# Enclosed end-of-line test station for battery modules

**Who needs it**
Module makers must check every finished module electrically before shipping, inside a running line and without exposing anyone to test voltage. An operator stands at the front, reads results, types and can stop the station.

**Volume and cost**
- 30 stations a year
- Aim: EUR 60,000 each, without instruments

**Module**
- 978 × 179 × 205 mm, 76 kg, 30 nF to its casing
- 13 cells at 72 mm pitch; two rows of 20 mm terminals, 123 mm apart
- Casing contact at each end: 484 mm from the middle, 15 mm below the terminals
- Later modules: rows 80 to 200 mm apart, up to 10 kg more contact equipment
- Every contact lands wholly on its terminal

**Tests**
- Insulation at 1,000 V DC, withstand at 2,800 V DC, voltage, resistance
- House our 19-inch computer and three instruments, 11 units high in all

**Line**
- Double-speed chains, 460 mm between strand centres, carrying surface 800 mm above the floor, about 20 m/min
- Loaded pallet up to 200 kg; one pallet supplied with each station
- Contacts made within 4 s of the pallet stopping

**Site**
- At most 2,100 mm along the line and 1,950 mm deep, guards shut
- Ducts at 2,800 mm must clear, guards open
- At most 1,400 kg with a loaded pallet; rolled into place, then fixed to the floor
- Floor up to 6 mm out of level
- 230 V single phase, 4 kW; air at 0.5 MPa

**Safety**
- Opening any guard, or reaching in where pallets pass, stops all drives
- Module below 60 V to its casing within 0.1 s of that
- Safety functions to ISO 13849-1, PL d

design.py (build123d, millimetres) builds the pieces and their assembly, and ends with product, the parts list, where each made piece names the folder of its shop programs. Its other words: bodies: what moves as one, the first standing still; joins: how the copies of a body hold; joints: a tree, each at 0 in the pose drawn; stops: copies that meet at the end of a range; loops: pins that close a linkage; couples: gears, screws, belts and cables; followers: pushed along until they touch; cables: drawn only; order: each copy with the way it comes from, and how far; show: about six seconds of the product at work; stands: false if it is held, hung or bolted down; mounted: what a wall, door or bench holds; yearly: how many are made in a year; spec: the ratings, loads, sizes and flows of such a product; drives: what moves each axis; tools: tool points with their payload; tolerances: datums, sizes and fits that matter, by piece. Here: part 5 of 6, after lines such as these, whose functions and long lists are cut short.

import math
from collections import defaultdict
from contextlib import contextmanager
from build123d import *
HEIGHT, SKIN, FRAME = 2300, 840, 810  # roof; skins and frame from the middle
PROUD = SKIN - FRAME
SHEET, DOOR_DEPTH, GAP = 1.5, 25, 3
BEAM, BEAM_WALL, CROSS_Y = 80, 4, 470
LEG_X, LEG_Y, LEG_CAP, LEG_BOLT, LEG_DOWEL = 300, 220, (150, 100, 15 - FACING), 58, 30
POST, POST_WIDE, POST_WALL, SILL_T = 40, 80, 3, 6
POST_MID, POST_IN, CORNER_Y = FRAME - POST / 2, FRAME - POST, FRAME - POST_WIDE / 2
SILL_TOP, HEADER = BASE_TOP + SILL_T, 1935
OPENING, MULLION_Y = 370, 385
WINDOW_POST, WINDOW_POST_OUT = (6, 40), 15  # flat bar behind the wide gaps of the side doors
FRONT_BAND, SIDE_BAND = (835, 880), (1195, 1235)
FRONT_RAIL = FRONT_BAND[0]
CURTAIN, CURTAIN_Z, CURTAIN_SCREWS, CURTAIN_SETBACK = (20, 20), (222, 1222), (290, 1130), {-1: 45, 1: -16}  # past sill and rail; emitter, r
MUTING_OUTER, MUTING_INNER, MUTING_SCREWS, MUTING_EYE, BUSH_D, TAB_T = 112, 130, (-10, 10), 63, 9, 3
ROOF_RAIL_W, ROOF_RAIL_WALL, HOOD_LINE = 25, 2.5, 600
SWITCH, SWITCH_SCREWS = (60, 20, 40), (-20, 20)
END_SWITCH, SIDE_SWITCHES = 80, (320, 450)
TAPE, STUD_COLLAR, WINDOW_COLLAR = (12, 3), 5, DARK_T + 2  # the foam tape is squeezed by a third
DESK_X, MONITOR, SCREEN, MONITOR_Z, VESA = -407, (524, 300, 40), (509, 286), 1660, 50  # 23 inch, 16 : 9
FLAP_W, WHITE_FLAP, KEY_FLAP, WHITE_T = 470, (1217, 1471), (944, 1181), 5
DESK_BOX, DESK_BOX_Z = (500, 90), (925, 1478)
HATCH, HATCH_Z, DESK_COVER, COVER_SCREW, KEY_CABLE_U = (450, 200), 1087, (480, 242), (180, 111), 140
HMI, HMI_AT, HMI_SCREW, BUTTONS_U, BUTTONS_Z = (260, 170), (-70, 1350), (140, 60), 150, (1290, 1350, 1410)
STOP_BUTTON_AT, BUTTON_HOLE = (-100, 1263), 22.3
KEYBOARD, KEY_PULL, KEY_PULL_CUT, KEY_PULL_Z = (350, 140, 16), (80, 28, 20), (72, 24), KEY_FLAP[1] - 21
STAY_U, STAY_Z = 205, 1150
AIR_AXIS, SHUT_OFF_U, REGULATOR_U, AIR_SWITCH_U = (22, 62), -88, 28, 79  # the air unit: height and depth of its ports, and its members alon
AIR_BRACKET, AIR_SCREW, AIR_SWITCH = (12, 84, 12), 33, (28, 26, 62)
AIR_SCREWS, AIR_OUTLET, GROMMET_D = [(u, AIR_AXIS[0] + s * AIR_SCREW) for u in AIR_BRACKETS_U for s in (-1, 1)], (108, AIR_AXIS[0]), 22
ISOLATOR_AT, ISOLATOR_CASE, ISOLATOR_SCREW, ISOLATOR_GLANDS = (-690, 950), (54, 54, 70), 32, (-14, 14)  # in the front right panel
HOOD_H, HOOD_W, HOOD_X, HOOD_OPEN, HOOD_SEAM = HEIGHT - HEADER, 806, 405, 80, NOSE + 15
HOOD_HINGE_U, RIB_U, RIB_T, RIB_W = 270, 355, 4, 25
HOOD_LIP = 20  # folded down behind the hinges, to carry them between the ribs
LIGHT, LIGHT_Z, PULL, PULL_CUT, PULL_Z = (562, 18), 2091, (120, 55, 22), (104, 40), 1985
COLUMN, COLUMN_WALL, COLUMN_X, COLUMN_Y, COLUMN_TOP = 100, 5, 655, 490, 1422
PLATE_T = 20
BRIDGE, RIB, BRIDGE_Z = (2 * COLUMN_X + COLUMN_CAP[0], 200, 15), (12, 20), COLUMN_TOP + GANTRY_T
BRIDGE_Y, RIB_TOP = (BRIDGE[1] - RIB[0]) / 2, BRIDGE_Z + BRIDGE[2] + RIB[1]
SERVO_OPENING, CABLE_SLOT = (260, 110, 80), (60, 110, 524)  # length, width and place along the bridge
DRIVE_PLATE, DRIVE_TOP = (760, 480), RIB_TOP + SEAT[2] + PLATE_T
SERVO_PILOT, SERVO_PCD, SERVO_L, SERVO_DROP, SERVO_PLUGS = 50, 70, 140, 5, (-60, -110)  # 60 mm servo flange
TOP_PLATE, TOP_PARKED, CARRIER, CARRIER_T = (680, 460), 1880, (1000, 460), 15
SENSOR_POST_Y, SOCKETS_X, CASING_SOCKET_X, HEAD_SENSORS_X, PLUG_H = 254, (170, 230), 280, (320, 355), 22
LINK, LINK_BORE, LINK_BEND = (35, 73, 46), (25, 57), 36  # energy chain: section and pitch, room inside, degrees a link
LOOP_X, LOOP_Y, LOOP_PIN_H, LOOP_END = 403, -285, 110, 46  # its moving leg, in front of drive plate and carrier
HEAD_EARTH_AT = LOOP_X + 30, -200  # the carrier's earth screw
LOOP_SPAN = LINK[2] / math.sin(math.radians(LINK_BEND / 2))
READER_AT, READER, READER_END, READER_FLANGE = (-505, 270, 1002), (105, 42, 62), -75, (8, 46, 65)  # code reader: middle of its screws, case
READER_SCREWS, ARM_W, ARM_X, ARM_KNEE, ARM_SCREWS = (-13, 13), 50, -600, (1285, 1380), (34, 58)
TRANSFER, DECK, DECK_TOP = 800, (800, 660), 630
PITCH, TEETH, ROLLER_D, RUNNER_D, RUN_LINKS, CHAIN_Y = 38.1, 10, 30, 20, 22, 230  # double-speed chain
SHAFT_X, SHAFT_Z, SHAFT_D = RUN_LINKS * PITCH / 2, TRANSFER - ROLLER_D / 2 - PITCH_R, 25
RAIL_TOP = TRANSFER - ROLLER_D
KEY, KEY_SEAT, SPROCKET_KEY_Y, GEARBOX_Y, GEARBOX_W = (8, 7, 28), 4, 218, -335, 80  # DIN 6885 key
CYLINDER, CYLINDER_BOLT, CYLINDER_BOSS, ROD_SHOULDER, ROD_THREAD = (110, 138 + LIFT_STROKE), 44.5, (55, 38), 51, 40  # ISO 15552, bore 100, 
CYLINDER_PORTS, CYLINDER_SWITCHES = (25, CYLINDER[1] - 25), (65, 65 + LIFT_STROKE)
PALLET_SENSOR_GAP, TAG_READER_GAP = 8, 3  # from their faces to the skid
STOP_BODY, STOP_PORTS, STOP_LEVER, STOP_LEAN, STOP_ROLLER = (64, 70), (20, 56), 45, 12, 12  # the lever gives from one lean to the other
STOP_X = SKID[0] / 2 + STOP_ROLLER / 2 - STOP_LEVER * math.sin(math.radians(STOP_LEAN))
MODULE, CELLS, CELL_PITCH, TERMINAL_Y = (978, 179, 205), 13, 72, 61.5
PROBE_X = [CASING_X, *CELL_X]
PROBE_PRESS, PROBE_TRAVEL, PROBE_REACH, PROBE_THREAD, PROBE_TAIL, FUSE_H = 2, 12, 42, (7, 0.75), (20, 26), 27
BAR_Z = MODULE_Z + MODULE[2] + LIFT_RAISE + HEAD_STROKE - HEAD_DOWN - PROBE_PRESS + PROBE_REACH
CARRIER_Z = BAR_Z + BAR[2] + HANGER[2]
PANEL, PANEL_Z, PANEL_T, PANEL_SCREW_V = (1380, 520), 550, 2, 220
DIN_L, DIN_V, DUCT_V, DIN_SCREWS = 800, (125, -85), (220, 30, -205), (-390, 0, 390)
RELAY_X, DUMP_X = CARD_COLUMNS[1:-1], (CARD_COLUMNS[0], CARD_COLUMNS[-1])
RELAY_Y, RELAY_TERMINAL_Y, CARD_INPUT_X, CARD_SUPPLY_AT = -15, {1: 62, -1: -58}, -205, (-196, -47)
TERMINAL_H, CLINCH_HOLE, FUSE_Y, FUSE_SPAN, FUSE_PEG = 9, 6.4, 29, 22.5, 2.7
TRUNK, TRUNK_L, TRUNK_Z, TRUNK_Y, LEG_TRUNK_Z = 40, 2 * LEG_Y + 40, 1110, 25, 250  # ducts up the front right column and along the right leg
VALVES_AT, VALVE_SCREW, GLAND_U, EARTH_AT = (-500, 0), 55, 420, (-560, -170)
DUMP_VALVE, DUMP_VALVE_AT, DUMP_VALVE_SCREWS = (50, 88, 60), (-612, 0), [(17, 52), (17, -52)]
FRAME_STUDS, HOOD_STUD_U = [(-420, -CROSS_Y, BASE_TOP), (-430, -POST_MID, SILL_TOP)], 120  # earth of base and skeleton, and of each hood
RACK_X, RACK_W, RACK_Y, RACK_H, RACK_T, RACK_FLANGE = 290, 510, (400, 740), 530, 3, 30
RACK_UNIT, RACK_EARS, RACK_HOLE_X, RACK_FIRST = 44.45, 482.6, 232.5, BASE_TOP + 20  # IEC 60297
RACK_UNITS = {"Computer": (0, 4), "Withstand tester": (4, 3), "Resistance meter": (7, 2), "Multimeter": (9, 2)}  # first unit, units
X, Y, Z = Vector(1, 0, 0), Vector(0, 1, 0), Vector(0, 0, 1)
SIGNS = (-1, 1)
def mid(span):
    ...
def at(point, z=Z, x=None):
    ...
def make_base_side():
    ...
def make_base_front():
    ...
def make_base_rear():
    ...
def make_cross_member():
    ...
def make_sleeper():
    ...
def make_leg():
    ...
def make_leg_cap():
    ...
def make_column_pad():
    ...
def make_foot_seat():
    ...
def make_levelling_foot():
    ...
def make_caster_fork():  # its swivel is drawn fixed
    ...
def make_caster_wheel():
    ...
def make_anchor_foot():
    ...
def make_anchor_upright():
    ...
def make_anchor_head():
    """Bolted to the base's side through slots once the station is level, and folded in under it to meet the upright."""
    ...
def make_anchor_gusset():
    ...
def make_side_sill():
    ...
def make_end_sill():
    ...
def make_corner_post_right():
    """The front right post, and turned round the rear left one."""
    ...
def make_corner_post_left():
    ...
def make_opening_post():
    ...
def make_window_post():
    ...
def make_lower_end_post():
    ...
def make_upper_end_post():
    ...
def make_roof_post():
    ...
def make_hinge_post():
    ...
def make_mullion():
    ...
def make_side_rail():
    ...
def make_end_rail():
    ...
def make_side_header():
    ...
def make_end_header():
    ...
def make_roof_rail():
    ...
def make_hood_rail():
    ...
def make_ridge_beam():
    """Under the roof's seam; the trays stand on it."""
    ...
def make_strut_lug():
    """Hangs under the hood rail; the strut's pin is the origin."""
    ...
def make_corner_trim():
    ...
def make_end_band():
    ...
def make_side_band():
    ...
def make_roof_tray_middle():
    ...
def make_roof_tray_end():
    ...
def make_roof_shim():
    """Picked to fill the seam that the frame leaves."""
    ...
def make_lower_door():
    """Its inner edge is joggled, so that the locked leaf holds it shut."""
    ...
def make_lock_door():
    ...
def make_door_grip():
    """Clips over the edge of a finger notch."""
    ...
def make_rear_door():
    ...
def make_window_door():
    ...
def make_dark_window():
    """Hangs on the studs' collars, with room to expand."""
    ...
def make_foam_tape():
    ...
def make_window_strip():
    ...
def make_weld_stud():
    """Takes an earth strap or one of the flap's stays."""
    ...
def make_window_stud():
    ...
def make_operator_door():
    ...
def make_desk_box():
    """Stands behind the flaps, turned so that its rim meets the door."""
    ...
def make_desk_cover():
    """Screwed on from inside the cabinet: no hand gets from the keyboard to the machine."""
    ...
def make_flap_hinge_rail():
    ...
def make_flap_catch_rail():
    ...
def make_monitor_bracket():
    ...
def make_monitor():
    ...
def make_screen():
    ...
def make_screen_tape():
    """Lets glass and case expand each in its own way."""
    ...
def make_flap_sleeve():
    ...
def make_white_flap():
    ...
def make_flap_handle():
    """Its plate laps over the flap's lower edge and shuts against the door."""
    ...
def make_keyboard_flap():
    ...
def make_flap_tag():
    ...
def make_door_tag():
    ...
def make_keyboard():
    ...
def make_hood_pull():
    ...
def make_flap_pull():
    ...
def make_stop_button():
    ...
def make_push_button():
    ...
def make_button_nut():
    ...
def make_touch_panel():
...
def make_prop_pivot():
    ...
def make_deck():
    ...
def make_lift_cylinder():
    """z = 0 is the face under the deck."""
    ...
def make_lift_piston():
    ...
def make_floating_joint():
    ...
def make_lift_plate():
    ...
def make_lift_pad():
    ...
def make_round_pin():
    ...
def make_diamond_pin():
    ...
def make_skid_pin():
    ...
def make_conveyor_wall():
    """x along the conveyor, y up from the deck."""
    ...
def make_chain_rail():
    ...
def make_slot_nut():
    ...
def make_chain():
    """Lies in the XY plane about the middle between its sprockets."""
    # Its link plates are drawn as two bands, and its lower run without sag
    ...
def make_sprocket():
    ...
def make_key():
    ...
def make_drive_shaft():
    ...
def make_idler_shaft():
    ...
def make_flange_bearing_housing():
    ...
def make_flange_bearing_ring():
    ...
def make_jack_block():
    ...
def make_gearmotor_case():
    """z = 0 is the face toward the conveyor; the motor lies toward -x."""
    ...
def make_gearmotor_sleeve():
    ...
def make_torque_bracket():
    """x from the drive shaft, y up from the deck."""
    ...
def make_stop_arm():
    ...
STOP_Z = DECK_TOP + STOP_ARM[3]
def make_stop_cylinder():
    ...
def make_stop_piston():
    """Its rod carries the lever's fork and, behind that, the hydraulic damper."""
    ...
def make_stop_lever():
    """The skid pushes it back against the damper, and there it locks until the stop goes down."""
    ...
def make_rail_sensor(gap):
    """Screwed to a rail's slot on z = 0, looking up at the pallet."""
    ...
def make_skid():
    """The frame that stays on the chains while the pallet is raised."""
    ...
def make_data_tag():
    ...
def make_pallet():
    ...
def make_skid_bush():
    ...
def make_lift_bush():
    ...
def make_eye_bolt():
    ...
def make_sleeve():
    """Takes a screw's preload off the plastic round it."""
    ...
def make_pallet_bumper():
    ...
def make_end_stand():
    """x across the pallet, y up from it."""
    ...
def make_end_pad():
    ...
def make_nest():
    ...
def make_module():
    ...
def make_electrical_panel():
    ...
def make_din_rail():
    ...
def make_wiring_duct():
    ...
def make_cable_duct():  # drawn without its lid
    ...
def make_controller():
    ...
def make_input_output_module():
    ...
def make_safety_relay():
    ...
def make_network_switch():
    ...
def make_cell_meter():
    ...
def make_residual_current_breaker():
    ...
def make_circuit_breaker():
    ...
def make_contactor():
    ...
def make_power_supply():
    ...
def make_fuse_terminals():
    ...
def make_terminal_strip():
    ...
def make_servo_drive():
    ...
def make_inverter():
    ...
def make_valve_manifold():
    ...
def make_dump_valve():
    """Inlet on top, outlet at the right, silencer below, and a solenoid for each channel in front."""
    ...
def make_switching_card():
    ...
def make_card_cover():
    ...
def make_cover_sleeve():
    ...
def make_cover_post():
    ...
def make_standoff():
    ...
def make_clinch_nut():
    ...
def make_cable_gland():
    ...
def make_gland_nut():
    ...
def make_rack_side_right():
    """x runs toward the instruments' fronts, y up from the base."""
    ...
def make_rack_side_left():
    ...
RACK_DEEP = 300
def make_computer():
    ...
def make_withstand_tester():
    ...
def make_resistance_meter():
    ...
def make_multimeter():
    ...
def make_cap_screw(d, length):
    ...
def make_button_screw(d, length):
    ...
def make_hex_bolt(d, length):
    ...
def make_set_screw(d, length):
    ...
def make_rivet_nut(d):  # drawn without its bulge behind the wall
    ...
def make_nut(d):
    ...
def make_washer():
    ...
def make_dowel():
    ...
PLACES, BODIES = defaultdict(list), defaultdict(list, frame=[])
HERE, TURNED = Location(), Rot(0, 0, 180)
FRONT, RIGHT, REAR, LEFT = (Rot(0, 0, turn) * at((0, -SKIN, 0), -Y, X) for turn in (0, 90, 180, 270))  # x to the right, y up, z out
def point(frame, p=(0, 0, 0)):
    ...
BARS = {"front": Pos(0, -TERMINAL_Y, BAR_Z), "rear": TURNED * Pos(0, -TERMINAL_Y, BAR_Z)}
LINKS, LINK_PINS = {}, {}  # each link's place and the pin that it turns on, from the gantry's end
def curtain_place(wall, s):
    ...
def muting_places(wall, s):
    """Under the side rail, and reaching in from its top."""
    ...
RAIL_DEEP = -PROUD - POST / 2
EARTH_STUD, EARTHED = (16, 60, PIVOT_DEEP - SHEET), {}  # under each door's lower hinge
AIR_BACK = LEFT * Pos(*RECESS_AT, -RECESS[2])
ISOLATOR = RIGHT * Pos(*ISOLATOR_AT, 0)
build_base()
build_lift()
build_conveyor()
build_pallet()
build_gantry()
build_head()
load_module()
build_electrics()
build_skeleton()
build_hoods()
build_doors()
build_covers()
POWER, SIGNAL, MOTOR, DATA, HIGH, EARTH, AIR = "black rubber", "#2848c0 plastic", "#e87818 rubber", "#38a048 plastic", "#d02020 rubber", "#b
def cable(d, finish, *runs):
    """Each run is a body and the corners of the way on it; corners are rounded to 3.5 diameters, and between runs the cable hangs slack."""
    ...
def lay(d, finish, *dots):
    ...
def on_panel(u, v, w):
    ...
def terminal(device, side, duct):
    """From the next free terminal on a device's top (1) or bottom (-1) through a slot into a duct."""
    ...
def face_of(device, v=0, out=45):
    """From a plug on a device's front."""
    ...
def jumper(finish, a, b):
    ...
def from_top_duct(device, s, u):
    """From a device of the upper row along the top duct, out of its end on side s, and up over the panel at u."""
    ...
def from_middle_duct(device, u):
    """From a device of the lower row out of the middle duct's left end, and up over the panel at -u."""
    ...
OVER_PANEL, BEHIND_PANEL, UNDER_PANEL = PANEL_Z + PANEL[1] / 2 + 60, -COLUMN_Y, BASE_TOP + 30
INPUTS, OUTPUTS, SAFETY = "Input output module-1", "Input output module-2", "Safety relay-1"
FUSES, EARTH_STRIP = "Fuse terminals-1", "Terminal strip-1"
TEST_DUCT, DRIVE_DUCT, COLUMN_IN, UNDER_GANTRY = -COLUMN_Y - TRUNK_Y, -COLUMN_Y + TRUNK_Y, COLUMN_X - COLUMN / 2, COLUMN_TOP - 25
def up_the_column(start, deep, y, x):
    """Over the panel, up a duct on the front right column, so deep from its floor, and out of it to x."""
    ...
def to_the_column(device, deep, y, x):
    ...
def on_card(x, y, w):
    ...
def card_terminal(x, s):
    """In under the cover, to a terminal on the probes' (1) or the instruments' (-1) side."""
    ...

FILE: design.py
def wire_panel():
    gland = on_panel(GLAND_U, -PANEL[1] / 2, 32)
    feed, load = (Vector(point(ISOLATOR, (u, 0, -ISOLATOR_CASE[2] - 18))) for u in ISOLATOR_GLANDS)
    lay(14, POWER, (660, -665, 60), (660, -665, 230), (700, feed.Y, 370), (700, feed.Y, feed.Z), feed)
    lay(14, POWER, load, (700, load.Y, load.Z), (700, load.Y, 370), (650, -640, 270), (650, -640, 190), (gland.X, gland.Y, 190), gland + Z * 8)
    lay(5, POWER, gland + Z * 8, on_panel(GLAND_U, DUCT_V[2] - 8, 32), *terminal("Residual current breaker-1", -1, DUCT_V[2] - 8)[::-1])
    for k in (2, 3, 4, 1):
        jumper(POWER, f"Circuit breaker-{k}", "Residual current breaker-1")
    for a, b in (("Circuit breaker-1", "Power supply-1"), ("Circuit breaker-2", "Contactor-1"), ("Contactor-1", "Contactor-2"), ("Contactor-2", "Servo drive-1"), ("Contactor-2", "Inverter-1")):
        jumper(POWER, a, b)
    for name in ("Power supply-1", "Controller-1", INPUTS, OUTPUTS, SAFETY, "Network switch-1", "Cell meter-1", "Cell meter-2", "Cell meter-3"):
        jumper(SIGNAL, name, FUSES)
    for name in ("Contactor-1", "Contactor-2", "Servo drive-1", "Inverter-1"):
        jumper(SIGNAL, SAFETY, name)
    for name in ("Controller-1", "Servo drive-1", "Inverter-1", "Cell meter-1", "Cell meter-2", "Cell meter-3"):
        jumper(DATA, "Network switch-1", name)
    for name in (INPUTS, OUTPUTS):
        jumper(DATA, "Controller-1", name)
    jumper(SIGNAL, SAFETY, OUTPUTS)
    for name in ("Power supply-1", "Servo drive-1", "Inverter-1"):
        jumper(EARTH, name, EARTH_STRIP)
    start = terminal(EARTH_STRIP, -1, DUCT_V[2])
    lay(2.5, EARTH, *start, on_panel(-440, DUCT_V[2], 8), on_panel(EARTH_AT[0], DUCT_V[2], 8), on_panel(EARTH_AT[0], EARTH_AT[1] - 4, 3))
    lay(4, EARTH, *terminal(EARTH_STRIP, -1, DUCT_V[2] + 9), on_panel(GLAND_U + 5, DUCT_V[2] + 9, 32), gland + Vector(5, 0, 8))
    for k, (x, y, z) in enumerate(FRAME_STUDS):
        start, z = terminal(EARTH_STRIP, -1, DUCT_V[2] - 5 - 6 * k), z + STUD_COLLAR + 2
        lane, out = start[1], on_panel(0, 0, 85).Y
        lay(4, EARTH, *start, (x, lane.Y, lane.Z), (x, out, lane.Z), (x, out, z), (x, y + math.copysign(3, out - y), z))
    for d, device, (x, y), v in ((4, OUTPUTS, (CARD_INPUT_X - 2, RELAY_Y), 14), (3, SAFETY, (CARD_SUPPLY_AT[0] - 4, CARD_SUPPLY_AT[1]), 9)):
        end = on_card(x, y, TERMINAL_H / 2)
        lay(d, SIGNAL, *terminal(device, 1, DUCT_V[0] + v), (end.X, end.Y, PANEL_Z + DUCT_V[0] + v), end)
    for s, x in zip(SIGNS, DUMP_X):
        start, end = terminal(EARTH_STRIP, 1, DUCT_V[1] - 5 * s), card_terminal(x, -1)[-1]
        lay(2.5, EARTH, *start, (DIN_L / 2 + 10, end.Y, start[1].Z), (DIN_L / 2 + 10, end.Y, end.Z), end)
    (u, v), deep = DUMP_VALVE_AT, DUMP_VALVE[2] + 7
    start = terminal(SAFETY, 1, DUCT_V[0] - 12)
    lay(4, SIGNAL, *start, on_panel(-420, DUCT_V[0] - 12, 20), on_panel(u + 40, DUCT_V[0] - 12, deep), on_panel(u + 40, v + 20, deep), on_panel(u + 11, v + 20, deep))
    start = terminal(OUTPUTS, 1, DUCT_V[0] - 6)
    lay(4, SIGNAL, *start, on_panel(VALVES_AT[0] + 45, DUCT_V[0] - 6, 14), on_panel(VALVES_AT[0] + 45, VALVES_AT[1] + 35, 14))


def wire_drives():
    flange = DRIVE_TOP - SERVO_DROP
    for d, finish, v, plug, k in ((8, MOTOR, 25, SERVO_PLUGS[0], -1), (6, DATA, -25, SERVO_PLUGS[1], 1)):
        a, b = face_of("Servo drive-1", v, 45 + 8 * k)
        x, y, z, deep = CABLE_SLOT[2] + 8 * k, DRIVE_DUCT + 12, UNDER_GANTRY, 20 + 10 * k
        way = up_the_column([a, b, Vector(b.X, b.Y, TRUNK_Z - TRUNK_L / 2 - 42)], deep, y, x)
        lay(d, finish, *way, (x, y, z), (x, 35 * k, z), (x, 35 * k, flange - 60), (190, 35 * k, flange - 60), (115, 35 * k, flange + plug), (80, 0, flange + plug), (42, 0, flange + plug))
    a, b = face_of("Inverter-1", 25)
    box = Vector(SHAFT_X - 150, GEARBOX_Y - 107, SHAFT_Z + 80)
    lay(9, POWER, a, b, (b.X, b.Y, OVER_PANEL + 40), (box.X, box.Y, OVER_PANEL + 40), box)
    u, v = AIR_OUTLET
    manifold = on_panel(VALVES_AT[0] - VALVE_SCREW - 10, VALVES_AT[1], 12)
    through = Vector(point(AIR_BACK, (u, v, -70)))
    inlet = on_panel(DUMP_VALVE_AT[0], DUMP_VALVE_AT[1] + DUMP_VALVE[1] / 2, DUMP_VALVE[2] / 2)
    lay(8, AIR, point(AIR_BACK, (u, v, AIR_AXIS[1] - 24)), (inlet.X, through.Y, through.Z), (inlet.X, inlet.Y, through.Z), inlet)
    lay(8, AIR, (inlet.X + DUMP_VALVE[0] / 2, manifold.Y, manifold.Z), manifold)
    under = DECK_TOP - PLATE_T
    ports = [(0, -CYLINDER[0] / 2 - 30, under - z) for z in CYLINDER_PORTS] + [(STOP_X, -STOP_BODY[0] / 2 - 14, STOP_Z + z) for z in STOP_PORTS]
    for k, (x, y, z) in enumerate(ports):
        valve = on_panel(VALVES_AT[0] + (-23, -11, 11, 23)[k], VALVES_AT[1] + 75, 45)
        lane, low = -400 + 12 * k, min(z, under - 20 * k + 10)
        rise = [(x, lane, low), (x, lane, z)] if z - low > 60 else [(x, lane, z)]
        lay(8, AIR, valve, (valve.X, valve.Y, OVER_PANEL), (valve.X, lane, OVER_PANEL), (valve.X, lane, rise[0][2]), *rise, (x, y, z))


def wire_sensors():
    for s, u in ((-1, 505), (1, 515)):
        y, z = s * (CHAIN_Y - 42), RAIL_TOP
        lay(4, SIGNAL, *from_top_duct(INPUTS, 1, u), (u, BEHIND_PANEL, OVER_PANEL), (u, BEHIND_PANEL, STOP_Z + 20), (u, y, STOP_Z + 20), (370, y, STOP_Z + 20), (370, y, z), (20, y, z))
    for k, z in enumerate(CYLINDER_SWITCHES):
        u, z = 470 + 8 * k, DECK_TOP - PLATE_T - z
        lay(3, SIGNAL, *from_top_duct(INPUTS, 1, u), (u, BEHIND_PANEL, OVER_PANEL), (u, BEHIND_PANEL, z), (u, 0, z), (CYLINDER[0] / 2 + 5, 0, z))
    z = STOP_Z + 55
    lay(4, SIGNAL, *from_top_duct(INPUTS, 1, 548), (548, BEHIND_PANEL, OVER_PANEL), (548, BEHIND_PANEL, z), (548, 0, z), (STOP_X - STOP_BODY[0] / 2, 0, z))
    for k, z in enumerate(HEAD_LIMITS):
        x, y, lane, level = 650 + 6 * k, SENSOR_POST_Y + 70 - 10 * k, DRIVE_DUCT - 12 + 6 * k, RIB_TOP + 4
        way = to_the_column(INPUTS, 28, lane, 560)
        lay(4, SIGNAL, *way, (560, lane, level), (x, lane + 150, level), (x, y, level), (0, y, level), (0, y, z), (0, SENSOR_POST_Y + 36, z))
    for k, (finish, device, socket_at) in enumerate(zip((DATA, SIGNAL), ("Network switch-1", INPUTS), READER_SOCKETS)):  # tied along the reader's arm
        plug, u, y, z = Vector(point(at(READER_AT, -Y, X), socket_at)) + Z * PLUG_H, 562 - 7 * k, READER_AT[1] - 4, COLUMN_TOP - 12
        x = READER_AT[0] - 4 + 8 * k
        lay(4, finish, *from_top_duct(device, -1, u), (-u, BEHIND_PANEL, OVER_PANEL), (-u, BEHIND_PANEL, z), (-u, y - 30, z), (-u, y, mid(ARM_KNEE) + 10),
            (x, y, ARM_KNEE[0]), (x, y, plug.Z + 130), plug + Z * (70 - 10 * k), plug)
    switch = Vector(point(AIR_BACK, (AIR_SWITCH_U, AIR_AXIS[0] + AIR_SWITCH[2], AIR_AXIS[1])))
    grommet = Vector(point(AIR_BACK, (AIR_OUTLET[0], AIR_OUTLET[1] + 6, 0)))
    lay(3, SIGNAL, *from_top_duct(INPUTS, -1, 640), (-640, grommet.Y, OVER_PANEL), (-640, grommet.Y, grommet.Z), grommet - X * 20, (grommet.X - 20, grommet.Y, switch.Z + 30), switch + Z * 30, switch)

def through_the_chain(d, finish, lane, start, *way):
    """From the carrier up into the moving end, along the links in its lane, and down from the fixed end; way runs from the panel up to there."""
    x, y = LOOP_X + LOOP_SPAN, LOOP_Y + lane
    moving, fixed = (z + LOOP_PIN_H - LOOP_END for z in (CARRIER_Z + CARRIER_T, BRIDGE_Z))
    links = [(name, point(place, (0, lane, LINK[2] / 2 + 2)), point(place, (0, lane, LINK[2] / 2 - 2))) for name, place in reversed(LINKS.items())]
    low = UNDER_GANTRY + lane / 2 + 14
    cable(d, finish, ("head", *start, (LOOP_X, y, start[-1][2]), (LOOP_X, y, moving + 10)), *links,
          ("frame", (x, y, fixed + 10), (x, y, low), (way[-1][0], way[-1][1], low), *way[::-1]))


def wire_head():
    lane, top = CARRIER_Z - 17, CARRIER_Z + CARRIER_T
    for s, row, socket_x in zip((1, -1), BARS, SOCKETS_X):
        for k, x in enumerate(PROBE_X):
            x, y, feed = s * x, -s * TERMINAL_Y, socket_x if k else CASING_SOCKET_X
            way, side = math.copysign(1, feed - x), -s * (4 + k if k else 24)
            start = [(x, y + s * 6, lane)] if k else [(x, y, BAR_Z + PROBE_TAIL[1]), (x, y, lane)]
            near, end = abs(feed - x) < 60, (feed, side / 2, CARRIER_Z) if k else (feed, -s * 2, top - 22)
            run = [(end[0], end[1] - s * 10, lane)] if near else [(x + way * 25, side, lane), (feed - way * 20, side, lane)]
            cable(2, HIGH, (f"{row} probe bar", *start, (x, y + s * 16, lane)), ("head", *run, (*end[:2], lane), end))
    z, down = top + PLUG_H, -COLUMN_Y - 150
    for k, x in enumerate(SOCKETS_X):
        deep, y = 26 - 14 * k, TEST_DUCT - 11 + 13 * k
        split = Vector(COLUMN_IN - deep, down, OVER_PANEL - 90)
        through_the_chain(12, POWER, 13 * k - 21, [(x, -32, z), (x, 16 * k - 100, z), (LOOP_X, 16 * k - 100, z)], *up_the_column([split], deep, y, 550 + 8 * k))
        ends = [card_terminal(u, 1) for u in (RELAY_X[:4], RELAY_X[4:7])[k]] + [face_of(f"Cell meter-{n}", 10 - 20 * k, 76 - 12 * k)[::-1] for n in (1, 2, 3)]
        for free, *rest in ends:
            lay(4, HIGH, split, split - Z * 20, (free.X, free.Y, split.Z - 55), free, *rest)
    free, *rest = card_terminal(RELAY_X[-1], 1)
    x, z = CASING_SOCKET_X, top + 36
    way = up_the_column([*rest[::-1], free, Vector(free.X, down, free.Z + 60), Vector(free.X, down, OVER_PANEL - 120)], 30, TEST_DUCT + 13, 560)
    through_the_chain(5, HIGH, 4, [(x, 0, z), (x, 0, z + 22), (LOOP_X - 20, -20, z + 22), (LOOP_X, -55, z), (LOOP_X, -100, z)], *way)
    for k, x in enumerate(HEAD_SENSORS_X):  # beyond the chain's divider
        start = [(x, 0, z), (x, 0, z + 14), (x + 15, 20, z + 14), (LOOP_X + 15, 20, z + 14), (LOOP_X + 15, -55, z - 4 * k), (LOOP_X, -100, z - 4 * k)]
        through_the_chain(3, SIGNAL, 18 + 5 * k, start, *to_the_column(INPUTS, 14, DRIVE_DUCT - 12 + 6 * k, 545))


def wire_rack():
    """Test leads lie in the duct outside the right legs, mains and signals in the one inside."""
    back = RACK_Y[1] - RACK_DEEP

    def to_rack(start, side, k, name, port):
        first, units = RACK_UNITS[name]
        x, low, z = LEG_X + side * (BEAM / 2 + 10 + 10 * (k // 3)), LEG_TRUNK_Z + 10 * (k % 3 - 1), RACK_FIRST + (first + units / 2) * RACK_UNIT + port
        y = start[-1].Y
        return [*start, (x, y, PANEL_Z - PANEL[1] / 2 + 10), (x, y, low), (x, back - 60 - 8 * (k % 3), low), (x, back - 60 - 8 * (k % 3), z), (x, back, z)]

    def from_duct(device, side, v, u):
        start = terminal(device, side, v)
        return [*start, Vector(u, start[1].Y, start[1].Z), on_panel(u, v, 165)]

    for k, (breaker, name) in enumerate(((3, "Computer"), (4, "Withstand tester"), (4, "Resistance meter"), (4, "Multimeter"))):
        lay(5, POWER, *to_rack(from_duct(f"Circuit breaker-{breaker}", -1, DUCT_V[2] + 4 * k - 2, 250 - 7 * k), -1, k, name, 0))
    lay(4, SIGNAL, *to_rack(from_duct(SAFETY, -1, DUCT_V[1] + 12, 222), -1, 6, "Withstand tester", 30))
    a, b = face_of("Network switch-1", 10, 85)
    lay(5, DATA, *to_rack([a, b, Vector(214, b.Y, b.Z)], -1, 7, "Computer", 30))
    half = ["Withstand tester", "Multimeter", "Resistance meter", "Resistance meter"]
    for k, (x, name) in enumerate(zip(RELAY_X, half + half[::-1])):
        lay(5, HIGH if k < 4 else POWER, *to_rack(card_terminal(x, -1)[::-1], 1, k, name, 25 - 6 * k))
    for k, name in enumerate(("Withstand tester", "Resistance meter", "Multimeter")):
        x, z = 120 + 20 * k, RACK_FIRST + (RACK_UNITS[name][0] + 1) * RACK_UNIT
        lay(5, DATA, (x, back, RACK_FIRST + 90), (x, back - 45, RACK_FIRST + 90), (x, back - 45, z), (x, back, z))


def wire_doors():
    def front(u, z, w):
        return Vector(point(FRONT, (u, z, w)))

    hmi = DESK_X + HMI_AT[0], HMI_AT[1]
    back, hmi_back = (100, RACK_Y[1] - RACK_DEEP, RACK_FIRST + 90), -DESK_BOX[1] - 35
    from_computer = [back, (100, back[1] - 60, back[2]), (100, back[1] - 60, UNDER_PANEL + 10), (100, -620, UNDER_PANEL + 10), (-710, -620, UNDER_PANEL + 10)]
    loads = [(5, POWER, from_middle_duct(FUSES, 670), (DESK_X - 160, MONITOR_Z, -MONITOR[2])),
             (4, POWER, from_middle_duct(FUSES, 678), (hmi[0] - 60, hmi[1] + 40, hmi_back)),
             (5, DATA, from_top_duct("Network switch-1", -1, 686), (*hmi, hmi_back)),
             (4, SIGNAL, from_top_duct(SAFETY, -1, 694), (*STOP_BUTTON_AT, -50)),
             (4, SIGNAL, from_top_duct(INPUTS, -1, 702), (DESK_X + BUTTONS_U, BUTTONS_Z[0], -DESK_BOX[1] - 45)),
             (5, DATA, from_computer, (DESK_X - 160, MONITOR_Z - 40, -MONITOR[2]))]  # video and USB
    for k, (d, finish, way, (u, z, w)) in enumerate(loads):
        deep, x, high = -175 - 8 * k, -710 + 8 * k, 1150
        cable(d, finish, ("frame", *way, (Vector(way[-1]).X, -620, high), (-745, -620 - 8 * k, high), (-745, -620 - 8 * k, high - 120)),
              ("operator door", front(x, high - 120, -60), front(x, high, -60), front(x, high + 60, deep), front(x, z, deep), front(u, z, deep), front(u, z, w)))
    for a, b in zip(BUTTONS_Z, BUTTONS_Z[1:]):
        u, w = DESK_X + BUTTONS_U + 6, -DESK_BOX[1] - 45
        cable(4, SIGNAL, ("operator door", front(u, a + 4, w), front(u, a + 4, w - 20), front(u, b - 4, w - 20), front(u, b - 4, w)))
    u, z, hole = DESK_X + 100, mid(KEY_FLAP) + 8 - KEYBOARD[1] / 2, DESK_X + KEY_CABLE_U
    cable(4, POWER, ("keyboard flap", front(u, z + 6, -SHEET - KEYBOARD[2] + 4), front(u, z + 6, -34)),
          ("operator door", front(hole, HATCH_Z, -75), front(hole, HATCH_Z, -150), front(u + 100, z + 150, -160), front(u + 100, MONITOR_Z, -160), front(u + 100, MONITOR_Z, -MONITOR[2])))
    for u in (DESK_X - STAY_U, DESK_X + STAY_U):  # wire stays, 320 long, carry the open flap; drawn without their slack
        w, z = -SHEET - STUD_COLLAR - 2, KEY_FLAP[1] + GAP - STUD_COLLAR - 2
        cable(2, "stainless steel", ("keyboard flap", front(u, STAY_Z - 3, w), front(u, STAY_Z - 15, w - 6)), ("operator door", front(u, z - 15, RAIL_DEEP + 12), front(u, z, RAIL_DEEP + 3)))
    for name, (hinge, down) in EARTHED.items():
        (u, v, w), (_, screw, deep) = EARTH_STUD, HINGE_HOLES[1]
        cable(2.5, EARTH, (name, *[point(hinge, (u + out, down * v, w - STUD_COLLAR - 2)) for out in (3, 22)]),
              ("frame", *[point(hinge, (HINGE_FACE + out, down * screw, deep)) for out in (45, 9)]))


ALONG_FRAME = -PROUD - POST - 12  # depth at which cables are tied to the skeleton's tubes
TIED_X = WINDOW_POST[0] / 2 + 3 - POST_MID - WINDOW_POST_OUT  # and where they lie on a left window post


def up_the_side(device, k, z):
    """From the panel round the front left column, and up the posts beside the left opening."""
    start, x, y = from_top_duct(device, -1, 420 + 8 * k), 27 - POST_IN, 6 * k - MULLION_Y - 12
    behind_bar = [(x, y, SIDE_BAND[1] + 20), (TIED_X, y + 8, SIDE_BAND[1] + 100), (TIED_X, y + 8, HEADER - 190), (x, y, HEADER - 110)] if z > HEADER - 100 else []
    return [*start, (x, start[-1].Y, OVER_PANEL), (x, y, OVER_PANEL), *behind_bar, (x, y, z)]


def wire_guards():
    """One chain of guard switches, round the inside of the cabinet."""
    def plug(wall, u, z, side):
        return [Vector(point(wall, (u + side * 15, z, w))) for w in (-DOOR_DEPTH - SWITCH[2], ALONG_FRAME)]

    low, high, hood = FRONT_RAIL - SWITCH[1] / 2, HEADER - SWITCH[1] / 2, HEADER + POST + SWITCH[1] / 2
    end = [(-END_SWITCH, high), (-END_SWITCH, low), (END_SWITCH, low), (RIB_U - HOOD_X, hood), (HOOD_X - RIB_U, hood), (END_SWITCH, high)]
    side = [(s * u, high) for s in SIGNS for u in SIDE_SWITCHES[::s]]
    chain = [(wall, *place) for wall, places in ((FRONT, end), (RIGHT, side), (REAR, end), (LEFT, side)) for place in places]
    for a, b in zip(chain, chain[1:]):
        corner = [] if a[0] is b[0] else [point(a[0], (SKIN + ALONG_FRAME, high, ALONG_FRAME))]
        post = [point(a[0], (math.copysign(8, a[1]), z, ALONG_FRAME)) for z in (a[2], b[2])] if low in (a[2], b[2]) and a[2] != b[2] else []
        lay(4, SIGNAL, *plug(*a, 1), *corner, *post, *plug(*b, -1)[::-1])
    start, (fixed, free) = from_top_duct(SAFETY, -1, 470), plug(*chain[0], -1)
    lay(4, SIGNAL, *start, (start[-1].X, free.Y, OVER_PANEL), (-16, free.Y, OVER_PANEL), (-16, free.Y, high - 60), (free.X, free.Y, high - 60), free, fixed)
    fixed, free = plug(*chain[-1], 1)
    way = up_the_side(SAFETY, 4, high - 60)
    lay(4, SIGNAL, *way, (free.X, free.Y, high - 60), free, fixed)
    for wall, s in ((LEFT, 1), (RIGHT, -1)):
        def to_opening(k, z):
            if wall is LEFT:
                return up_the_side(SAFETY, 5 + k, z)
            start, y = from_top_duct(SAFETY, 1, 738 - 6 * k), 6 * k - MULLION_Y
            return [*start, (start[-1].X, y, OVER_PANEL), (start[-1].X, y, z)]

        def curtain_plug(side, u):
            return [point(curtain_place(wall, side), (CURTAIN_SETBACK[side] + u, z, TAB_T + CURTAIN[1] / 2)) for z in (CURTAIN_Z[1] + 30 + u, CURTAIN_Z[1])]

        free, fixed = curtain_plug(s, 5)
        way = to_opening(0, free[2])
        lay(4, SIGNAL, *way[:-1], (way[-1][0], way[-1][1] + 40, free[2] - 80), (way[-1][0], way[-1][1] + 40, free[2]), free, fixed)
        lay(4, SIGNAL, *curtain_plug(s, -5)[::-1], *curtain_plug(-s, -5))
        for k, place in enumerate((place for side in SIGNS for place in muting_places(wall, side)), 1):
            eye, z = Vector(point(place, (MUTING_EYE, 0, 0))), SIDE_BAND[1] + 25 + 5 * k
            way = to_opening(k, z)
            lay(3, SIGNAL, *way, (way[-1][0], eye.Y - 30, z), (eye.X, eye.Y, z), eye)


def wire_hoods():
    level, lining = HEIGHT - 2 * POST - 12, HEIGHT - POST
    for k, (end, turn, s) in enumerate((end, turn, s) for end, turn in (("front", HERE), ("rear", TURNED)) for s in SIGNS):
        wall, u = turn * FRONT, s * HOOD_X
        name, x = f"{end} {'left' if s < 0 else 'right'} hood", u + HOOD_STUD_U
        y, z = ROOF_RAIL_W / 2 - HOOD_LINE, HEIGHT - STUD_COLLAR - 2
        cable(2.5, EARTH, (name, *[point(turn, (x + aside, -HOOD_LINE - 50, z - drop)) for aside, drop in ((3, SHEET), (30, SHEET), (30, 3 * HOOD_LIP))]),
              ("frame", point(turn, (x + 30, y, z - POST)), point(turn, (x + 3, y, z - POST))))
        way, rail = up_the_side(OUTPUTS, k, level), point(wall, (u + 60, level, HOOD_LINE - SKIN - 45 - 6 * k))
        cable(4, SIGNAL, ("frame", *way, (way[-1][0], rail[1], level), rail, point(wall, (u + 60, level, HOOD_LINE - SKIN - 15))),
              (name, *[point(wall, (u, z, w)) for z, w in ((lining, -190), (lining, -70), (LIGHT_Z, -45), (LIGHT_Z, -SHEET - 10))]))


def earth_head():
    """The head hangs on ball bushings and a ball screw only, so its earth runs through the energy chain."""
    (x, y), z, lane, deep = HEAD_EARTH_AT, CARRIER_Z + CARRIER_T + 3, 11.5, 21
    start, u = terminal(EARTH_STRIP, 1, DUCT_V[1] + 12), DIN_L / 2 + 20
    out = on_panel(u, DUCT_V[1] + 12, 70)
    way = up_the_column([*start, Vector(u, start[1].Y, start[1].Z), out, Vector(u, out.Y, TRUNK_Z - TRUNK_L / 2 - 42)], deep, DRIVE_DUCT + 2, 552)
    through_the_chain(4, EARTH, lane, [(x, y - 4, z), (x, LOOP_Y + lane, z)], *way)


wire_panel()
wire_drives()
wire_sensors()
wire_head()
wire_rack()
wire_doors()
wire_guards()
wire_hoods()
earth_head()


def placed(name, piece):
    return [place * piece for place in PLACES[name]]


if __name__ == "__main__":
    assembly = Compound(children=[
        *placed("Base side", make_base_side()),  # Base side
        *placed("Base front", make_base_front()),  # Base front
        *placed("Base rear", make_base_rear()),  # Base rear
        *placed("Cross member", make_cross_member()),  # Cross member
        *placed("Sleeper", make_sleeper()),  # Sleeper
        *placed("Leg", make_leg()),  # Leg
        *placed("Leg cap", make_leg_cap()),  # Leg cap
        *placed("Column pad", make_column_pad()),  # Column pad
        *placed("Foot seat", make_foot_seat()),  # Foot seat
        *placed("Cable duct", make_cable_duct()),  # Cable duct
        *placed("Weld stud", make_weld_stud()),  # Weld stud
        *placed("Rivet nut M8", make_rivet_nut(8)),  # Rivet nut M8
        *placed("Rivet nut M12", make_rivet_nut(12)),  # Rivet nut M12
        *placed("Rivet nut M6", make_rivet_nut(6)),  # Rivet nut M6
        *placed("Levelling foot", make_levelling_foot()),  # Levelling foot
        *placed("Caster fork", make_caster_fork()),  # Caster fork
        *placed("Caster wheel", make_caster_wheel()),  # Caster wheel
        *placed("Anchor foot", make_anchor_foot()),  # Anchor foot
        *placed("Anchor upright", make_anchor_upright()),  # Anchor upright
        *placed("Anchor gusset", make_anchor_gusset()),  # Anchor gusset
        *placed("Anchor head", make_anchor_head()),  # Anchor head
        *placed("Deck", make_deck()),  # Deck
        *placed("Dowel", make_dowel()),  # Dowel
        *placed("Stop arm", make_stop_arm()),  # Stop arm
        *placed("Stop cylinder", make_stop_cylinder()),  # Stop cylinder
        *placed("Stop piston", make_stop_piston()),  # Stop piston
        *placed("Stop lever", make_stop_lever()),  # Stop lever
        *placed("Ball bushing", make_ball_bushing()),  # Ball bushing
        *placed("Lift cylinder", make_lift_cylinder()),  # Lift cylinder
        *placed("Lift piston", make_lift_piston()),  # Lift piston
        *placed("Floating joint", make_floating_joint()),  # Floating joint
        *placed("Lift plate", make_lift_plate()),  # Lift plate
        *placed("Round pin", make_round_pin()),  # Round pin
        *placed("Diamond pin", make_diamond_pin()),  # Diamond pin
        *placed("Lift pad", make_lift_pad()),  # Lift pad
        *placed("Lift shaft", make_lift_shaft()),  # Lift shaft
        *placed("Clamp collar", make_clamp_collar()),  # Clamp collar
        *placed("Chain rail", make_chain_rail()),  # Chain rail
        *placed("Slot nut", make_slot_nut()),  # Slot nut
        *placed("Tag reader", make_rail_sensor(TAG_READER_GAP)),  # Tag reader
        *placed("Conveyor wall", make_conveyor_wall()),  # Conveyor wall
        *placed("Drive shaft", make_drive_shaft()),  # Drive shaft
        *placed("Key", make_key()),  # Key
        *placed("Sprocket", make_sprocket()),  # Sprocket
        *placed("Idler shaft", make_idler_shaft()),  # Idler shaft
        *placed("Pallet sensor", make_rail_sensor(PALLET_SENSOR_GAP)),  # Pallet sensor
        *placed("Flange bearing housing", make_flange_bearing_housing()),  # Flange bearing housing
        *placed("Flange bearing ring", make_flange_bearing_ring()),  # Flange bearing ring
        *placed("Jack block", make_jack_block()),  # Jack block
        *placed("Chain", make_chain()),  # Chain
        *placed("Gearmotor case", make_gearmotor_case()),  # Gearmotor case
        *placed("Gearmotor sleeve", make_gearmotor_sleeve()),  # Gearmotor sleeve
        *placed("Torque bracket", make_torque_bracket()),  # Torque bracket
        *placed("Skid", make_skid()),  # Skid
        *placed("Skid pin", make_skid_pin()),  # Skid pin
        *placed("Data tag", make_data_tag()),  # Data tag
        *placed("Pallet", make_pallet()),  # Pallet
        *placed("Skid bush", make_skid_bush()),  # Skid bush
        *placed("Lift bush", make_lift_bush()),  # Lift bush
        *placed("Eye bolt", make_eye_bolt()),  # Eye bolt
        *placed("Pallet bumper", make_pallet_bumper()),  # Pallet bumper
        *placed("Sleeve", make_sleeve()),  # Sleeve
        *placed("Nest", make_nest()),  # Nest
        *placed("End stand", make_end_stand()),  # End stand
        *placed("End pad", make_end_pad()),  # End pad
        *placed("Module", make_module()),  # Module
        *placed("Column foot", make_column_foot()),  # Column foot
        *placed("Column", make_column()),  # Column
        *placed("Column cap", make_column_cap()),  # Column cap
        *placed("Bridge plate", make_bridge_plate()),  # Bridge plate
        *placed("Bridge rib", make_bridge_rib()),  # Bridge rib
        *placed("Gantry plate", make_gantry_plate()),  # Gantry plate
        *placed("Bridge seat", make_bridge_seat()),  # Bridge seat
        *placed("Reader arm", make_reader_arm()),  # Reader arm
        *placed("Code reader", make_code_reader()),  # Code reader
        *placed("Reader lens", make_reader_lens()),  # Reader lens
        *placed("Reader connector", make_reader_connector()),  # Reader connector
        *placed("Drive plate", make_drive_plate()),  # Drive plate
        *placed("Prop block", make_prop_block()),  # Prop block
        *placed("Service prop", make_service_prop()),  # Service prop
        *placed("Prop pivot", make_prop_pivot()),  # Prop pivot
        *placed("Index plunger", make_index_plunger()),  # Index plunger
        *placed("Index pin", make_index_pin()),  # Index pin
        *placed("Sensor post", make_sensor_post()),  # Sensor post
        *placed("Limit switch", make_barrel_sensor()),  # Limit switch
        *placed("Screw housing", make_screw_housing()),  # Screw housing
        *placed("Bearing outer ring", make_bearing_outer_ring()),  # Bearing outer ring
        *placed("Bearing inner ring", make_bearing_inner_ring()),  # Bearing inner ring
        *placed("Bearing cap", make_bearing_cap()),  # Bearing cap
        *placed("Ball screw", make_ball_screw()),  # Ball screw
        *placed("Ball nut", make_ball_nut()),  # Ball nut
        *placed("Bearing spacer", make_bearing_spacer()),  # Bearing spacer
        *placed("Locknut", make_locknut()),  # Locknut
        *placed("Servo case", make_servo_case()),  # Servo case
        *placed("Servo rotor", make_servo_rotor()),  # Servo rotor
        *placed("Coupling", make_coupling()),  # Coupling
        *placed("Damping ring", make_damping_ring()),  # Damping ring
        *placed("Top plate", make_top_plate()),  # Top plate
        *placed("Head shaft", make_head_shaft()),  # Head shaft
        *placed("Head carrier", make_head_carrier()),  # Head carrier
        *placed("Probe socket", make_probe_socket()),  # Probe socket
        *placed("Casing socket", make_barrel_sensor()),  # Casing socket
        *placed("Thermometer", make_barrel_sensor()),  # Thermometer
        *placed("Photoelectric sensor", make_barrel_sensor()),  # Photoelectric sensor
        *placed("Chain bracket", make_chain_bracket()),  # Chain bracket
        *placed("Chain end fixed", make_chain_end_fixed()),  # Chain end fixed
        *placed("Chain link", make_chain_link()),  # Chain link
        *placed("Chain end moving", make_chain_end_moving()),  # Chain end moving
        *placed("Ball rail", make_ball_rail()),  # Ball rail
        *placed("Ball carriage", make_ball_carriage()),  # Ball carriage
        *placed("Probe bar", make_probe_bar()),  # Probe bar
        *placed("Casing barrel", make_probe_barrel()),  # Casing barrel
        *placed("Casing plunger", make_casing_plunger()),  # Casing plunger
        *placed("Probe barrel", make_probe_barrel()),  # Probe barrel
        *placed("Probe plunger", make_probe_plunger()),  # Probe plunger
        *placed("Probe fuse", make_probe_fuse()),  # Probe fuse
        *placed("Bar hanger", make_bar_hanger()),  # Bar hanger
        *placed("Bar spacer", make_bar_spacer()),  # Bar spacer
        *placed("Star knob", make_star_knob()),  # Star knob
        *placed("Electrical panel", make_electrical_panel()),  # Electrical panel
        *placed("Standoff", make_standoff()),  # Standoff
        *placed("Clinch nut", make_clinch_nut()),  # Clinch nut
        *placed("Rivet nut M4", make_rivet_nut(4)),  # Rivet nut M4
        *placed("Switching card", make_switching_card()),  # Switching card
        *placed("Cover post", make_cover_post()),  # Cover post
        *placed("Card cover", make_card_cover()),  # Card cover
        *placed("Cover sleeve", make_cover_sleeve()),  # Cover sleeve
        *placed("Wiring duct", make_wiring_duct()),  # Wiring duct
        *placed("Din rail", make_din_rail()),  # Din rail
        *placed("Controller", make_controller()),  # Controller
        *placed("Input output module", make_input_output_module()),  # Input output module
        *placed("Safety relay", make_safety_relay()),  # Safety relay
        *placed("Network switch", make_network_switch()),  # Network switch
        *placed("Cell meter", make_cell_meter()),  # Cell meter
        *placed("Residual current breaker", make_residual_current_breaker()),  # Residual current breaker
        *placed("Circuit breaker", make_circuit_breaker()),  # Circuit breaker
        *placed("Contactor", make_contactor()),  # Contactor
        *placed("Power supply", make_power_supply()),  # Power supply
        *placed("Servo drive", make_servo_drive()),  # Servo drive
        *placed("Inverter", make_inverter()),  # Inverter
        *placed("Fuse terminals", make_fuse_terminals()),  # Fuse terminals
        *placed("Terminal strip", make_terminal_strip()),  # Terminal strip
        *placed("Valve manifold", make_valve_manifold()),  # Valve manifold
        *placed("Dump valve", make_dump_valve()),  # Dump valve
        *placed("Cable gland", make_cable_gland()),  # Cable gland
        *placed("Gland nut", make_gland_nut()),  # Gland nut
        *placed("Rack side left", make_rack_side_left()),  # Rack side left
        *placed("Rivet nut M5", make_rivet_nut(5)),  # Rivet nut M5
        *placed("Rack side right", make_rack_side_right()),  # Rack side right
        *placed("Computer", make_computer()),  # Computer
        *placed("Withstand tester", make_withstand_tester()),  # Withstand tester
        *placed("Resistance meter", make_resistance_meter()),  # Resistance meter
        *placed("Multimeter", make_multimeter()),  # Multimeter
        *placed("Side sill", make_side_sill()),  # Side sill
        *placed("End sill", make_end_sill()),  # End sill
        *placed("Corner post right", make_corner_post_right()),  # Corner post right
        *placed("Corner post left", make_corner_post_left()),  # Corner post left
        *placed("Opening post", make_opening_post()),  # Opening post
        *placed("Side rail", make_side_rail()),  # Side rail
        *placed("Window post", make_window_post()),  # Window post
        *placed("Hinge post", make_hinge_post()),  # Hinge post
        *placed("Side header", make_side_header()),  # Side header
        *placed("Roof post", make_roof_post()),  # Roof post
        *placed("Roof rail", make_roof_rail()),  # Roof rail
        *placed("Lower end post", make_lower_end_post()),  # Lower end post
        *placed("End rail", make_end_rail()),  # End rail
        *placed("Upper end post", make_upper_end_post()),  # Upper end post
        *placed("End header", make_end_header()),  # End header
        *placed("Mullion", make_mullion()),  # Mullion
        *placed("Hood rail", make_hood_rail()),  # Hood rail
        *placed("Strut lug", make_strut_lug()),  # Strut lug
        *placed("Ridge beam", make_ridge_beam()),  # Ridge beam
        *placed("Corner trim", make_corner_trim()),  # Corner trim
        *placed("Side band", make_side_band()),  # Side band
        *placed("End band", make_end_band()),  # End band
        *placed("Curtain emitter", make_curtain_emitter()),  # Curtain emitter
        *placed("Curtain receiver", make_curtain_receiver()),  # Curtain receiver
        *placed("Muting sensor", make_muting_sensor()),  # Muting sensor
        *placed("Cable bush", make_cable_bush()),  # Cable bush
        *placed("Guard switch", make_guard_switch()),  # Guard switch
        *placed("Door grip", make_door_grip()),  # Door grip
        *placed("Armature", make_armature()),  # Armature
        *placed("Hood", make_hood()),  # Hood
        *placed("Hood top", make_hood_top()),  # Hood top
        *placed("Hood rib", make_hood_rib()),  # Hood rib
        *placed("Hood pull", make_hood_pull()),  # Hood pull
        *placed("Light strip", make_light_strip()),  # Light strip
        *placed("Butt leaf fixed", make_butt_leaf_fixed()),  # Butt leaf fixed
        *placed("Butt leaf moving", make_butt_leaf_moving()),  # Butt leaf moving
        *placed("Strut tube", make_strut_tube()),  # Strut tube
        *placed("Strut rod", make_strut_rod()),  # Strut rod
        *placed("Shoulder screw", make_shoulder_screw()),  # Shoulder screw
        *placed("Side door", make_side_door()),  # Side door
        *placed("Hinge arm", make_hinge_arm()),  # Hinge arm
        *placed("Hinge lug", make_hinge_lug()),  # Hinge lug
        *placed("Side pane", make_side_pane()),  # Side pane
        *placed("Lower door", make_lower_door()),  # Lower door
        *placed("Lock door", make_lock_door()),  # Lock door
        *placed("Lock case", make_lock_case()),  # Lock case
        *placed("Lock handle", make_lock_handle()),  # Lock handle
        *placed("Lock cam", make_lock_cam()),  # Lock cam
        *placed("Rear door", make_rear_door()),  # Rear door
        *placed("Window door", make_window_door()),  # Window door
        *placed("Dark window", make_dark_window()),  # Dark window
        *placed("Rear window", make_dark_window()),  # Rear window
        *placed("Window stud", make_window_stud()),  # Window stud

        *placed("Foam tape", make_foam_tape()),  # Foam tape
        *placed("Window strip", make_window_strip()),  # Window strip
        *placed("Operator door", make_operator_door()),  # Operator door
        *placed("Desk box", make_desk_box()),  # Desk box
        *placed("Desk cover", make_desk_cover()),  # Desk cover
        *placed("Flap hinge rail", make_flap_hinge_rail()),  # Flap hinge rail
        *placed("Flap catch rail", make_flap_catch_rail()),  # Flap catch rail
        *placed("Monitor bracket", make_monitor_bracket()),  # Monitor bracket
        *placed("Monitor", make_monitor()),  # Monitor
        *placed("Screen tape", make_screen_tape()),  # Screen tape
        *placed("Screen", make_screen()),  # Screen
        *placed("Stop button", make_stop_button()),  # Stop button
        *placed("Button nut", make_button_nut()),  # Button nut
        *placed("Touch panel", make_touch_panel()),  # Touch panel
        *placed("Push button", make_push_button()),  # Push button
        *placed("Keyboard flap", make_keyboard_flap()),  # Keyboard flap
        *placed("Flap pull", make_flap_pull()),  # Flap pull
        *placed("Flap catch", make_flap_catch()),  # Flap catch
        *placed("Flap tag", make_flap_tag()),  # Flap tag
        *placed("Door tag", make_door_tag()),  # Door tag
        *placed("Keyboard", make_keyboard()),  # Keyboard
        *placed("White flap", make_white_flap()),  # White flap
        *placed("Flap sleeve", make_flap_sleeve()),  # Flap sleeve
        *placed("Flap handle", make_flap_handle()),  # Flap handle
        *placed("Friction leaf fixed", make_friction_leaf_fixed()),  # Friction leaf fixed
        *placed("Friction leaf moving", make_butt_leaf_moving()),  # Friction leaf moving
        *placed("Roof tray end", make_roof_tray_end()),  # Roof tray end
        *placed("Roof tray middle", make_roof_tray_middle()),  # Roof tray middle
        *placed("Roof shim", make_roof_shim()),  # Roof shim
        *placed("Side panel", make_side_panel()),  # Side panel
        *placed("Switch panel", make_switch_panel()),  # Switch panel
        *placed("Main switch", make_main_switch()),  # Main switch
        *placed("Switch handle", make_switch_handle()),  # Switch handle
        *placed("Cheek left", make_cheek_left()),  # Cheek left
        *placed("Cheek nose", make_cheek_nose()),  # Cheek nose
        *placed("Air panel", make_air_panel()),  # Air panel
        *placed("Air box", make_air_box()),  # Air box
        *placed("Grommet", make_grommet()),  # Grommet
        *placed("Air bracket", make_air_bracket()),  # Air bracket
        *placed("Shut-off valve", make_shut_off_valve()),  # Shut-off valve
        *placed("Shut-off knob", make_shut_off_knob()),  # Shut-off knob
        *placed("Pressure switch", make_pressure_switch()),  # Pressure switch
        *placed("Regulator body", make_regulator_body()),  # Regulator body
        *placed("Regulator bonnet", make_regulator_bonnet()),  # Regulator bonnet
        *placed("Regulator knob", make_regulator_knob()),  # Regulator knob
        *placed("Filter bowl", make_filter_bowl()),  # Filter bowl
        *placed("Bowl drain", make_bowl_drain()),  # Bowl drain
        *placed("Pressure gauge", make_pressure_gauge()),  # Pressure gauge
        *placed("Slotted cheek", make_slotted_cheek()),  # Slotted cheek
        *placed("Cheek right", make_cheek_right()),  # Cheek right
        *placed("Nut M3", make_nut(3)),  # Nut M3
        *placed("Nut M4", make_nut(4)),  # Nut M4
        *placed("Nut M5", make_nut(5)),  # Nut M5
        *placed("Nut M6", make_nut(6)),  # Nut M6
        *placed("Nut M8", make_nut(8)),  # Nut M8
        *placed("Nut M10", make_nut(10)),  # Nut M10
        *placed("Nut M20 thin", make_nut(20)),  # Nut M20 thin
        *placed("Nut M20x1.5 thin", make_nut(20)),  # Nut M20x1.5 thin
        *placed("Washer M12", make_washer()),  # Washer M12
        *placed("Screw M3x8 button", make_button_screw(3, 8)),  # Screw M3x8 button
        *placed("Screw M3x12", make_cap_screw(3, 12)),  # Screw M3x12
        *placed("Screw M3x40", make_cap_screw(3, 40)),  # Screw M3x40
        *placed("Screw M4x6 button", make_button_screw(4, 6)),  # Screw M4x6 button
        *placed("Screw M4x8", make_cap_screw(4, 8)),  # Screw M4x8
        *placed("Screw M4x10 button", make_button_screw(4, 10)),  # Screw M4x10 button
        *placed("Screw M4x12 button", make_button_screw(4, 12)),  # Screw M4x12 button
        *placed("Screw M4x30", make_cap_screw(4, 30)),  # Screw M4x30
        *placed("Screw M5x10", make_cap_screw(5, 10)),  # Screw M5x10
        *placed("Screw M5x10 button", make_button_screw(5, 10)),  # Screw M5x10 button
        *placed("Screw M5x12", make_cap_screw(5, 12)),  # Screw M5x12
        *placed("Screw M5x12 button", make_button_screw(5, 12)),  # Screw M5x12 button
        *placed("Screw M5x16", make_cap_screw(5, 16)),  # Screw M5x16
        *placed("Screw M5x25", make_cap_screw(5, 25)),  # Screw M5x25
        *placed("Screw M5x30", make_cap_screw(5, 30)),  # Screw M5x30
        *placed("Screw M6x6 set", make_set_screw(6, 6)),  # Screw M6x6 set
        *placed("Screw M6x12 set", make_set_screw(6, 12)),  # Screw M6x12 set
        *placed("Screw M6x16", make_cap_screw(6, 16)),  # Screw M6x16
        *placed("Screw M6x16 button", make_button_screw(6, 16)),  # Screw M6x16 button
        *placed("Screw M6x20", make_cap_screw(6, 20)),  # Screw M6x20
        *placed("Screw M6x25", make_cap_screw(6, 25)),  # Screw M6x25
        *placed("Screw M6x30", make_cap_screw(6, 30)),  # Screw M6x30
        *placed("Screw M6x35", make_cap_screw(6, 35)),  # Screw M6x35
        *placed("Screw M6x70", make_cap_screw(6, 70)),  # Screw M6x70
        *placed("Screw M8x16", make_cap_screw(8, 16)),  # Screw M8x16
        *placed("Screw M8x16 button", make_button_screw(8, 16)),  # Screw M8x16 button
        *placed("Screw M8x20 button", make_button_screw(8, 20)),  # Screw M8x20 button
        *placed("Screw M8x25", make_cap_screw(8, 25)),  # Screw M8x25
        *placed("Screw M8x30", make_cap_screw(8, 30)),  # Screw M8x30
        *placed("Screw M8x40", make_cap_screw(8, 40)),  # Screw M8x40
        *placed("Screw M8x60 hex", make_hex_bolt(8, 60)),  # Screw M8x60 hex
        *placed("Screw M10x25", make_cap_screw(10, 25)),  # Screw M10x25
        *placed("Screw M10x30", make_cap_screw(10, 30)),  # Screw M10x30
        *placed("Screw M10x35", make_cap_screw(10, 35)),  # Screw M10x35
        *placed("Screw M12x30 hex", make_hex_bolt(12, 30)),  # Screw M12x30 hex
        *placed("Screw M12x35", make_cap_screw(12, 35)),  # Screw M12x35
    ])

LIGHT_GREY, DARK_GREY, FRAME_GREY, GANTRY_BLUE = "#d8d8de paint", "#5c5c5e paint", "#d2d2d4 paint", "#b9c0e0 paint"
STEEL, SHEET_STEEL, ALUMINIUM = "mild steel S235", "steel DC01", "aluminium 6061-T6"


def made(material, finish, *names):
    return {name: {"folder": name.lower().replace(" ", "_"), "material": material, "finish": finish} for name in names}


def bought(what, finish, material, **parts):
    """Each part with its grams, or with grams and threads."""
    return {name.replace("_", " "): {"bought": what, "finish": finish, "material": material, **dict(zip(("grams", "threads"), more if isinstance(more, tuple) else (more,)))} for name, more in parts.items()}


PITCHES = {3: 0.5, 4: 0.7, 5: 0.8, 6: 1, 8: 1.25, 10: 1.5, 12: 1.75, 16: 2, 20: 2.5}


def threads(d, points, way, length, male=False, pitch=None):
    return [{"male": male, "d": d, "pitch": pitch or PITCHES[d], "from": list(Vector(p)), "to": list(Vector(p) + way * length)} for p in points]


def standard(name):
    kind, size, *head = name.split()
    norms = {"": "ISO4032", "thin": "ISO4035"} if kind == "Nut" else {"": "ISO4762", "button": "ISO7380", "hex": "ISO4017", "set": "ISO4026"}
    return {"bought": norms["".join(head)] + " " + size}


O = [(0, 0, 0)]
BLACK, GREY_PLASTIC = "black plastic", "#9a9ea2 plastic"
AIR_UNIT = "air preparation unit G3/8: shut-off valve, filter regulator with gauge, pressure switch and wall brackets"
CODE_READER = "code reader 24 V 5 W, with lens and two M12 plugs"
LIFT_CYLINDER = "air cylinder ISO 15552, 100 x 50, with two piloted check valves and two switches"
STOPPER = "stopper air cylinder 50 x 25 with roller lever, hydraulic damper, lever lock and arrival sensor, for 250 kg at 20 m/min"
MAIN_SWITCH = "enclosed rotary main switch 230 V 32 A, padlockable"
PIECES = {
    **made(STEEL, FRAME_GREY, "Base side", "Base front", "Base rear", "Cross member", "Sleeper", "Leg", "Leg cap", "Column pad", "Foot seat",
           "Side sill", "End sill", "Corner post right", "Corner post left", "Opening post", "Window post", "Hinge post", "Lower end post", "Upper end post", "Roof post",
           "Side rail", "End rail", "Side header", "End header", "Roof rail", "Hood rail", "Ridge beam", "Strut lug",
           "Anchor foot", "Anchor upright", "Anchor gusset", "Anchor head"),
    **made(STEEL, LIGHT_GREY, "Mullion", "Hood rib", "Flap hinge rail", "Flap catch rail", "Armature"),
    **made(STEEL, "zinc steel", "Reader arm", "Sensor post", "Torque bracket", "Stop arm", "Window strip", "Jack block", "Prop block", "Chain bracket"),
    **made(STEEL, "#e8c020 paint", "Service prop"),
    **made(STEEL, "#2ee81a paint", "End band"), **made(STEEL, "#22b018 paint", "Side band"), **made(STEEL, "#32d255 paint", "Corner trim"),
    **made(STEEL, GANTRY_BLUE, "Column", "Column foot", "Column cap", "Gantry plate", "Bridge plate", "Bridge rib", "Bridge seat"),
    **made(STEEL, "nickel", "Drive plate", "Deck", "Lift plate", "Skid"),
    **made(SHEET_STEEL, LIGHT_GREY, "Lower door", "Lock door", "Rear door", "Window door", "Operator door", "Keyboard flap", "Desk box", "Monitor bracket", "Hood", "Air box",
           "Roof tray middle", "Roof tray end", "Hood top", "Desk cover", "Flap tag", "Door tag"),
    **made(SHEET_STEEL, DARK_GREY, "Side door", "Side panel", "Switch panel", "Air panel", "Cheek right", "Cheek left", "Slotted cheek", "Cheek nose"),
    **made("galvanised steel DX51D", "zinc steel", "Electrical panel", "Rack side right", "Rack side left"),
    **made("PC", "clear", "Side pane", "Card cover"), **made("PC", "#343434 plastic", "Dark window"), **made("acrylic", "#f0f4fa plastic", "White flap"),
    "Rear window": made("PC", "#909094 plastic", "Dark window")["Dark window"],
    **made(ALUMINIUM, "aluminium", "Pallet", "End stand", "Conveyor wall", "Top plate", "Head carrier", "Bar hanger", "Screw housing", "Bearing cap"), **made(ALUMINIUM, "black anodised aluminium", "Bar spacer"),
    **made("aluminium 6063-T6", "aluminium", "Chain rail"),
    **made("acetal (POM)", "white plastic", "Pallet bumper", "End pad"),
    **made("free-cutting steel 11SMnPb30", "zinc steel", "Lift pad"),
    **made("glass-polyester laminate GPO-3", "#3c3c3e plastic", "Probe bar"), **made("phenolic laminate", "#7fc4a0 plastic", "Nest"),
    **made("steel C45", "steel", "Head shaft", "Lift shaft", "Drive shaft", "Idler shaft"),
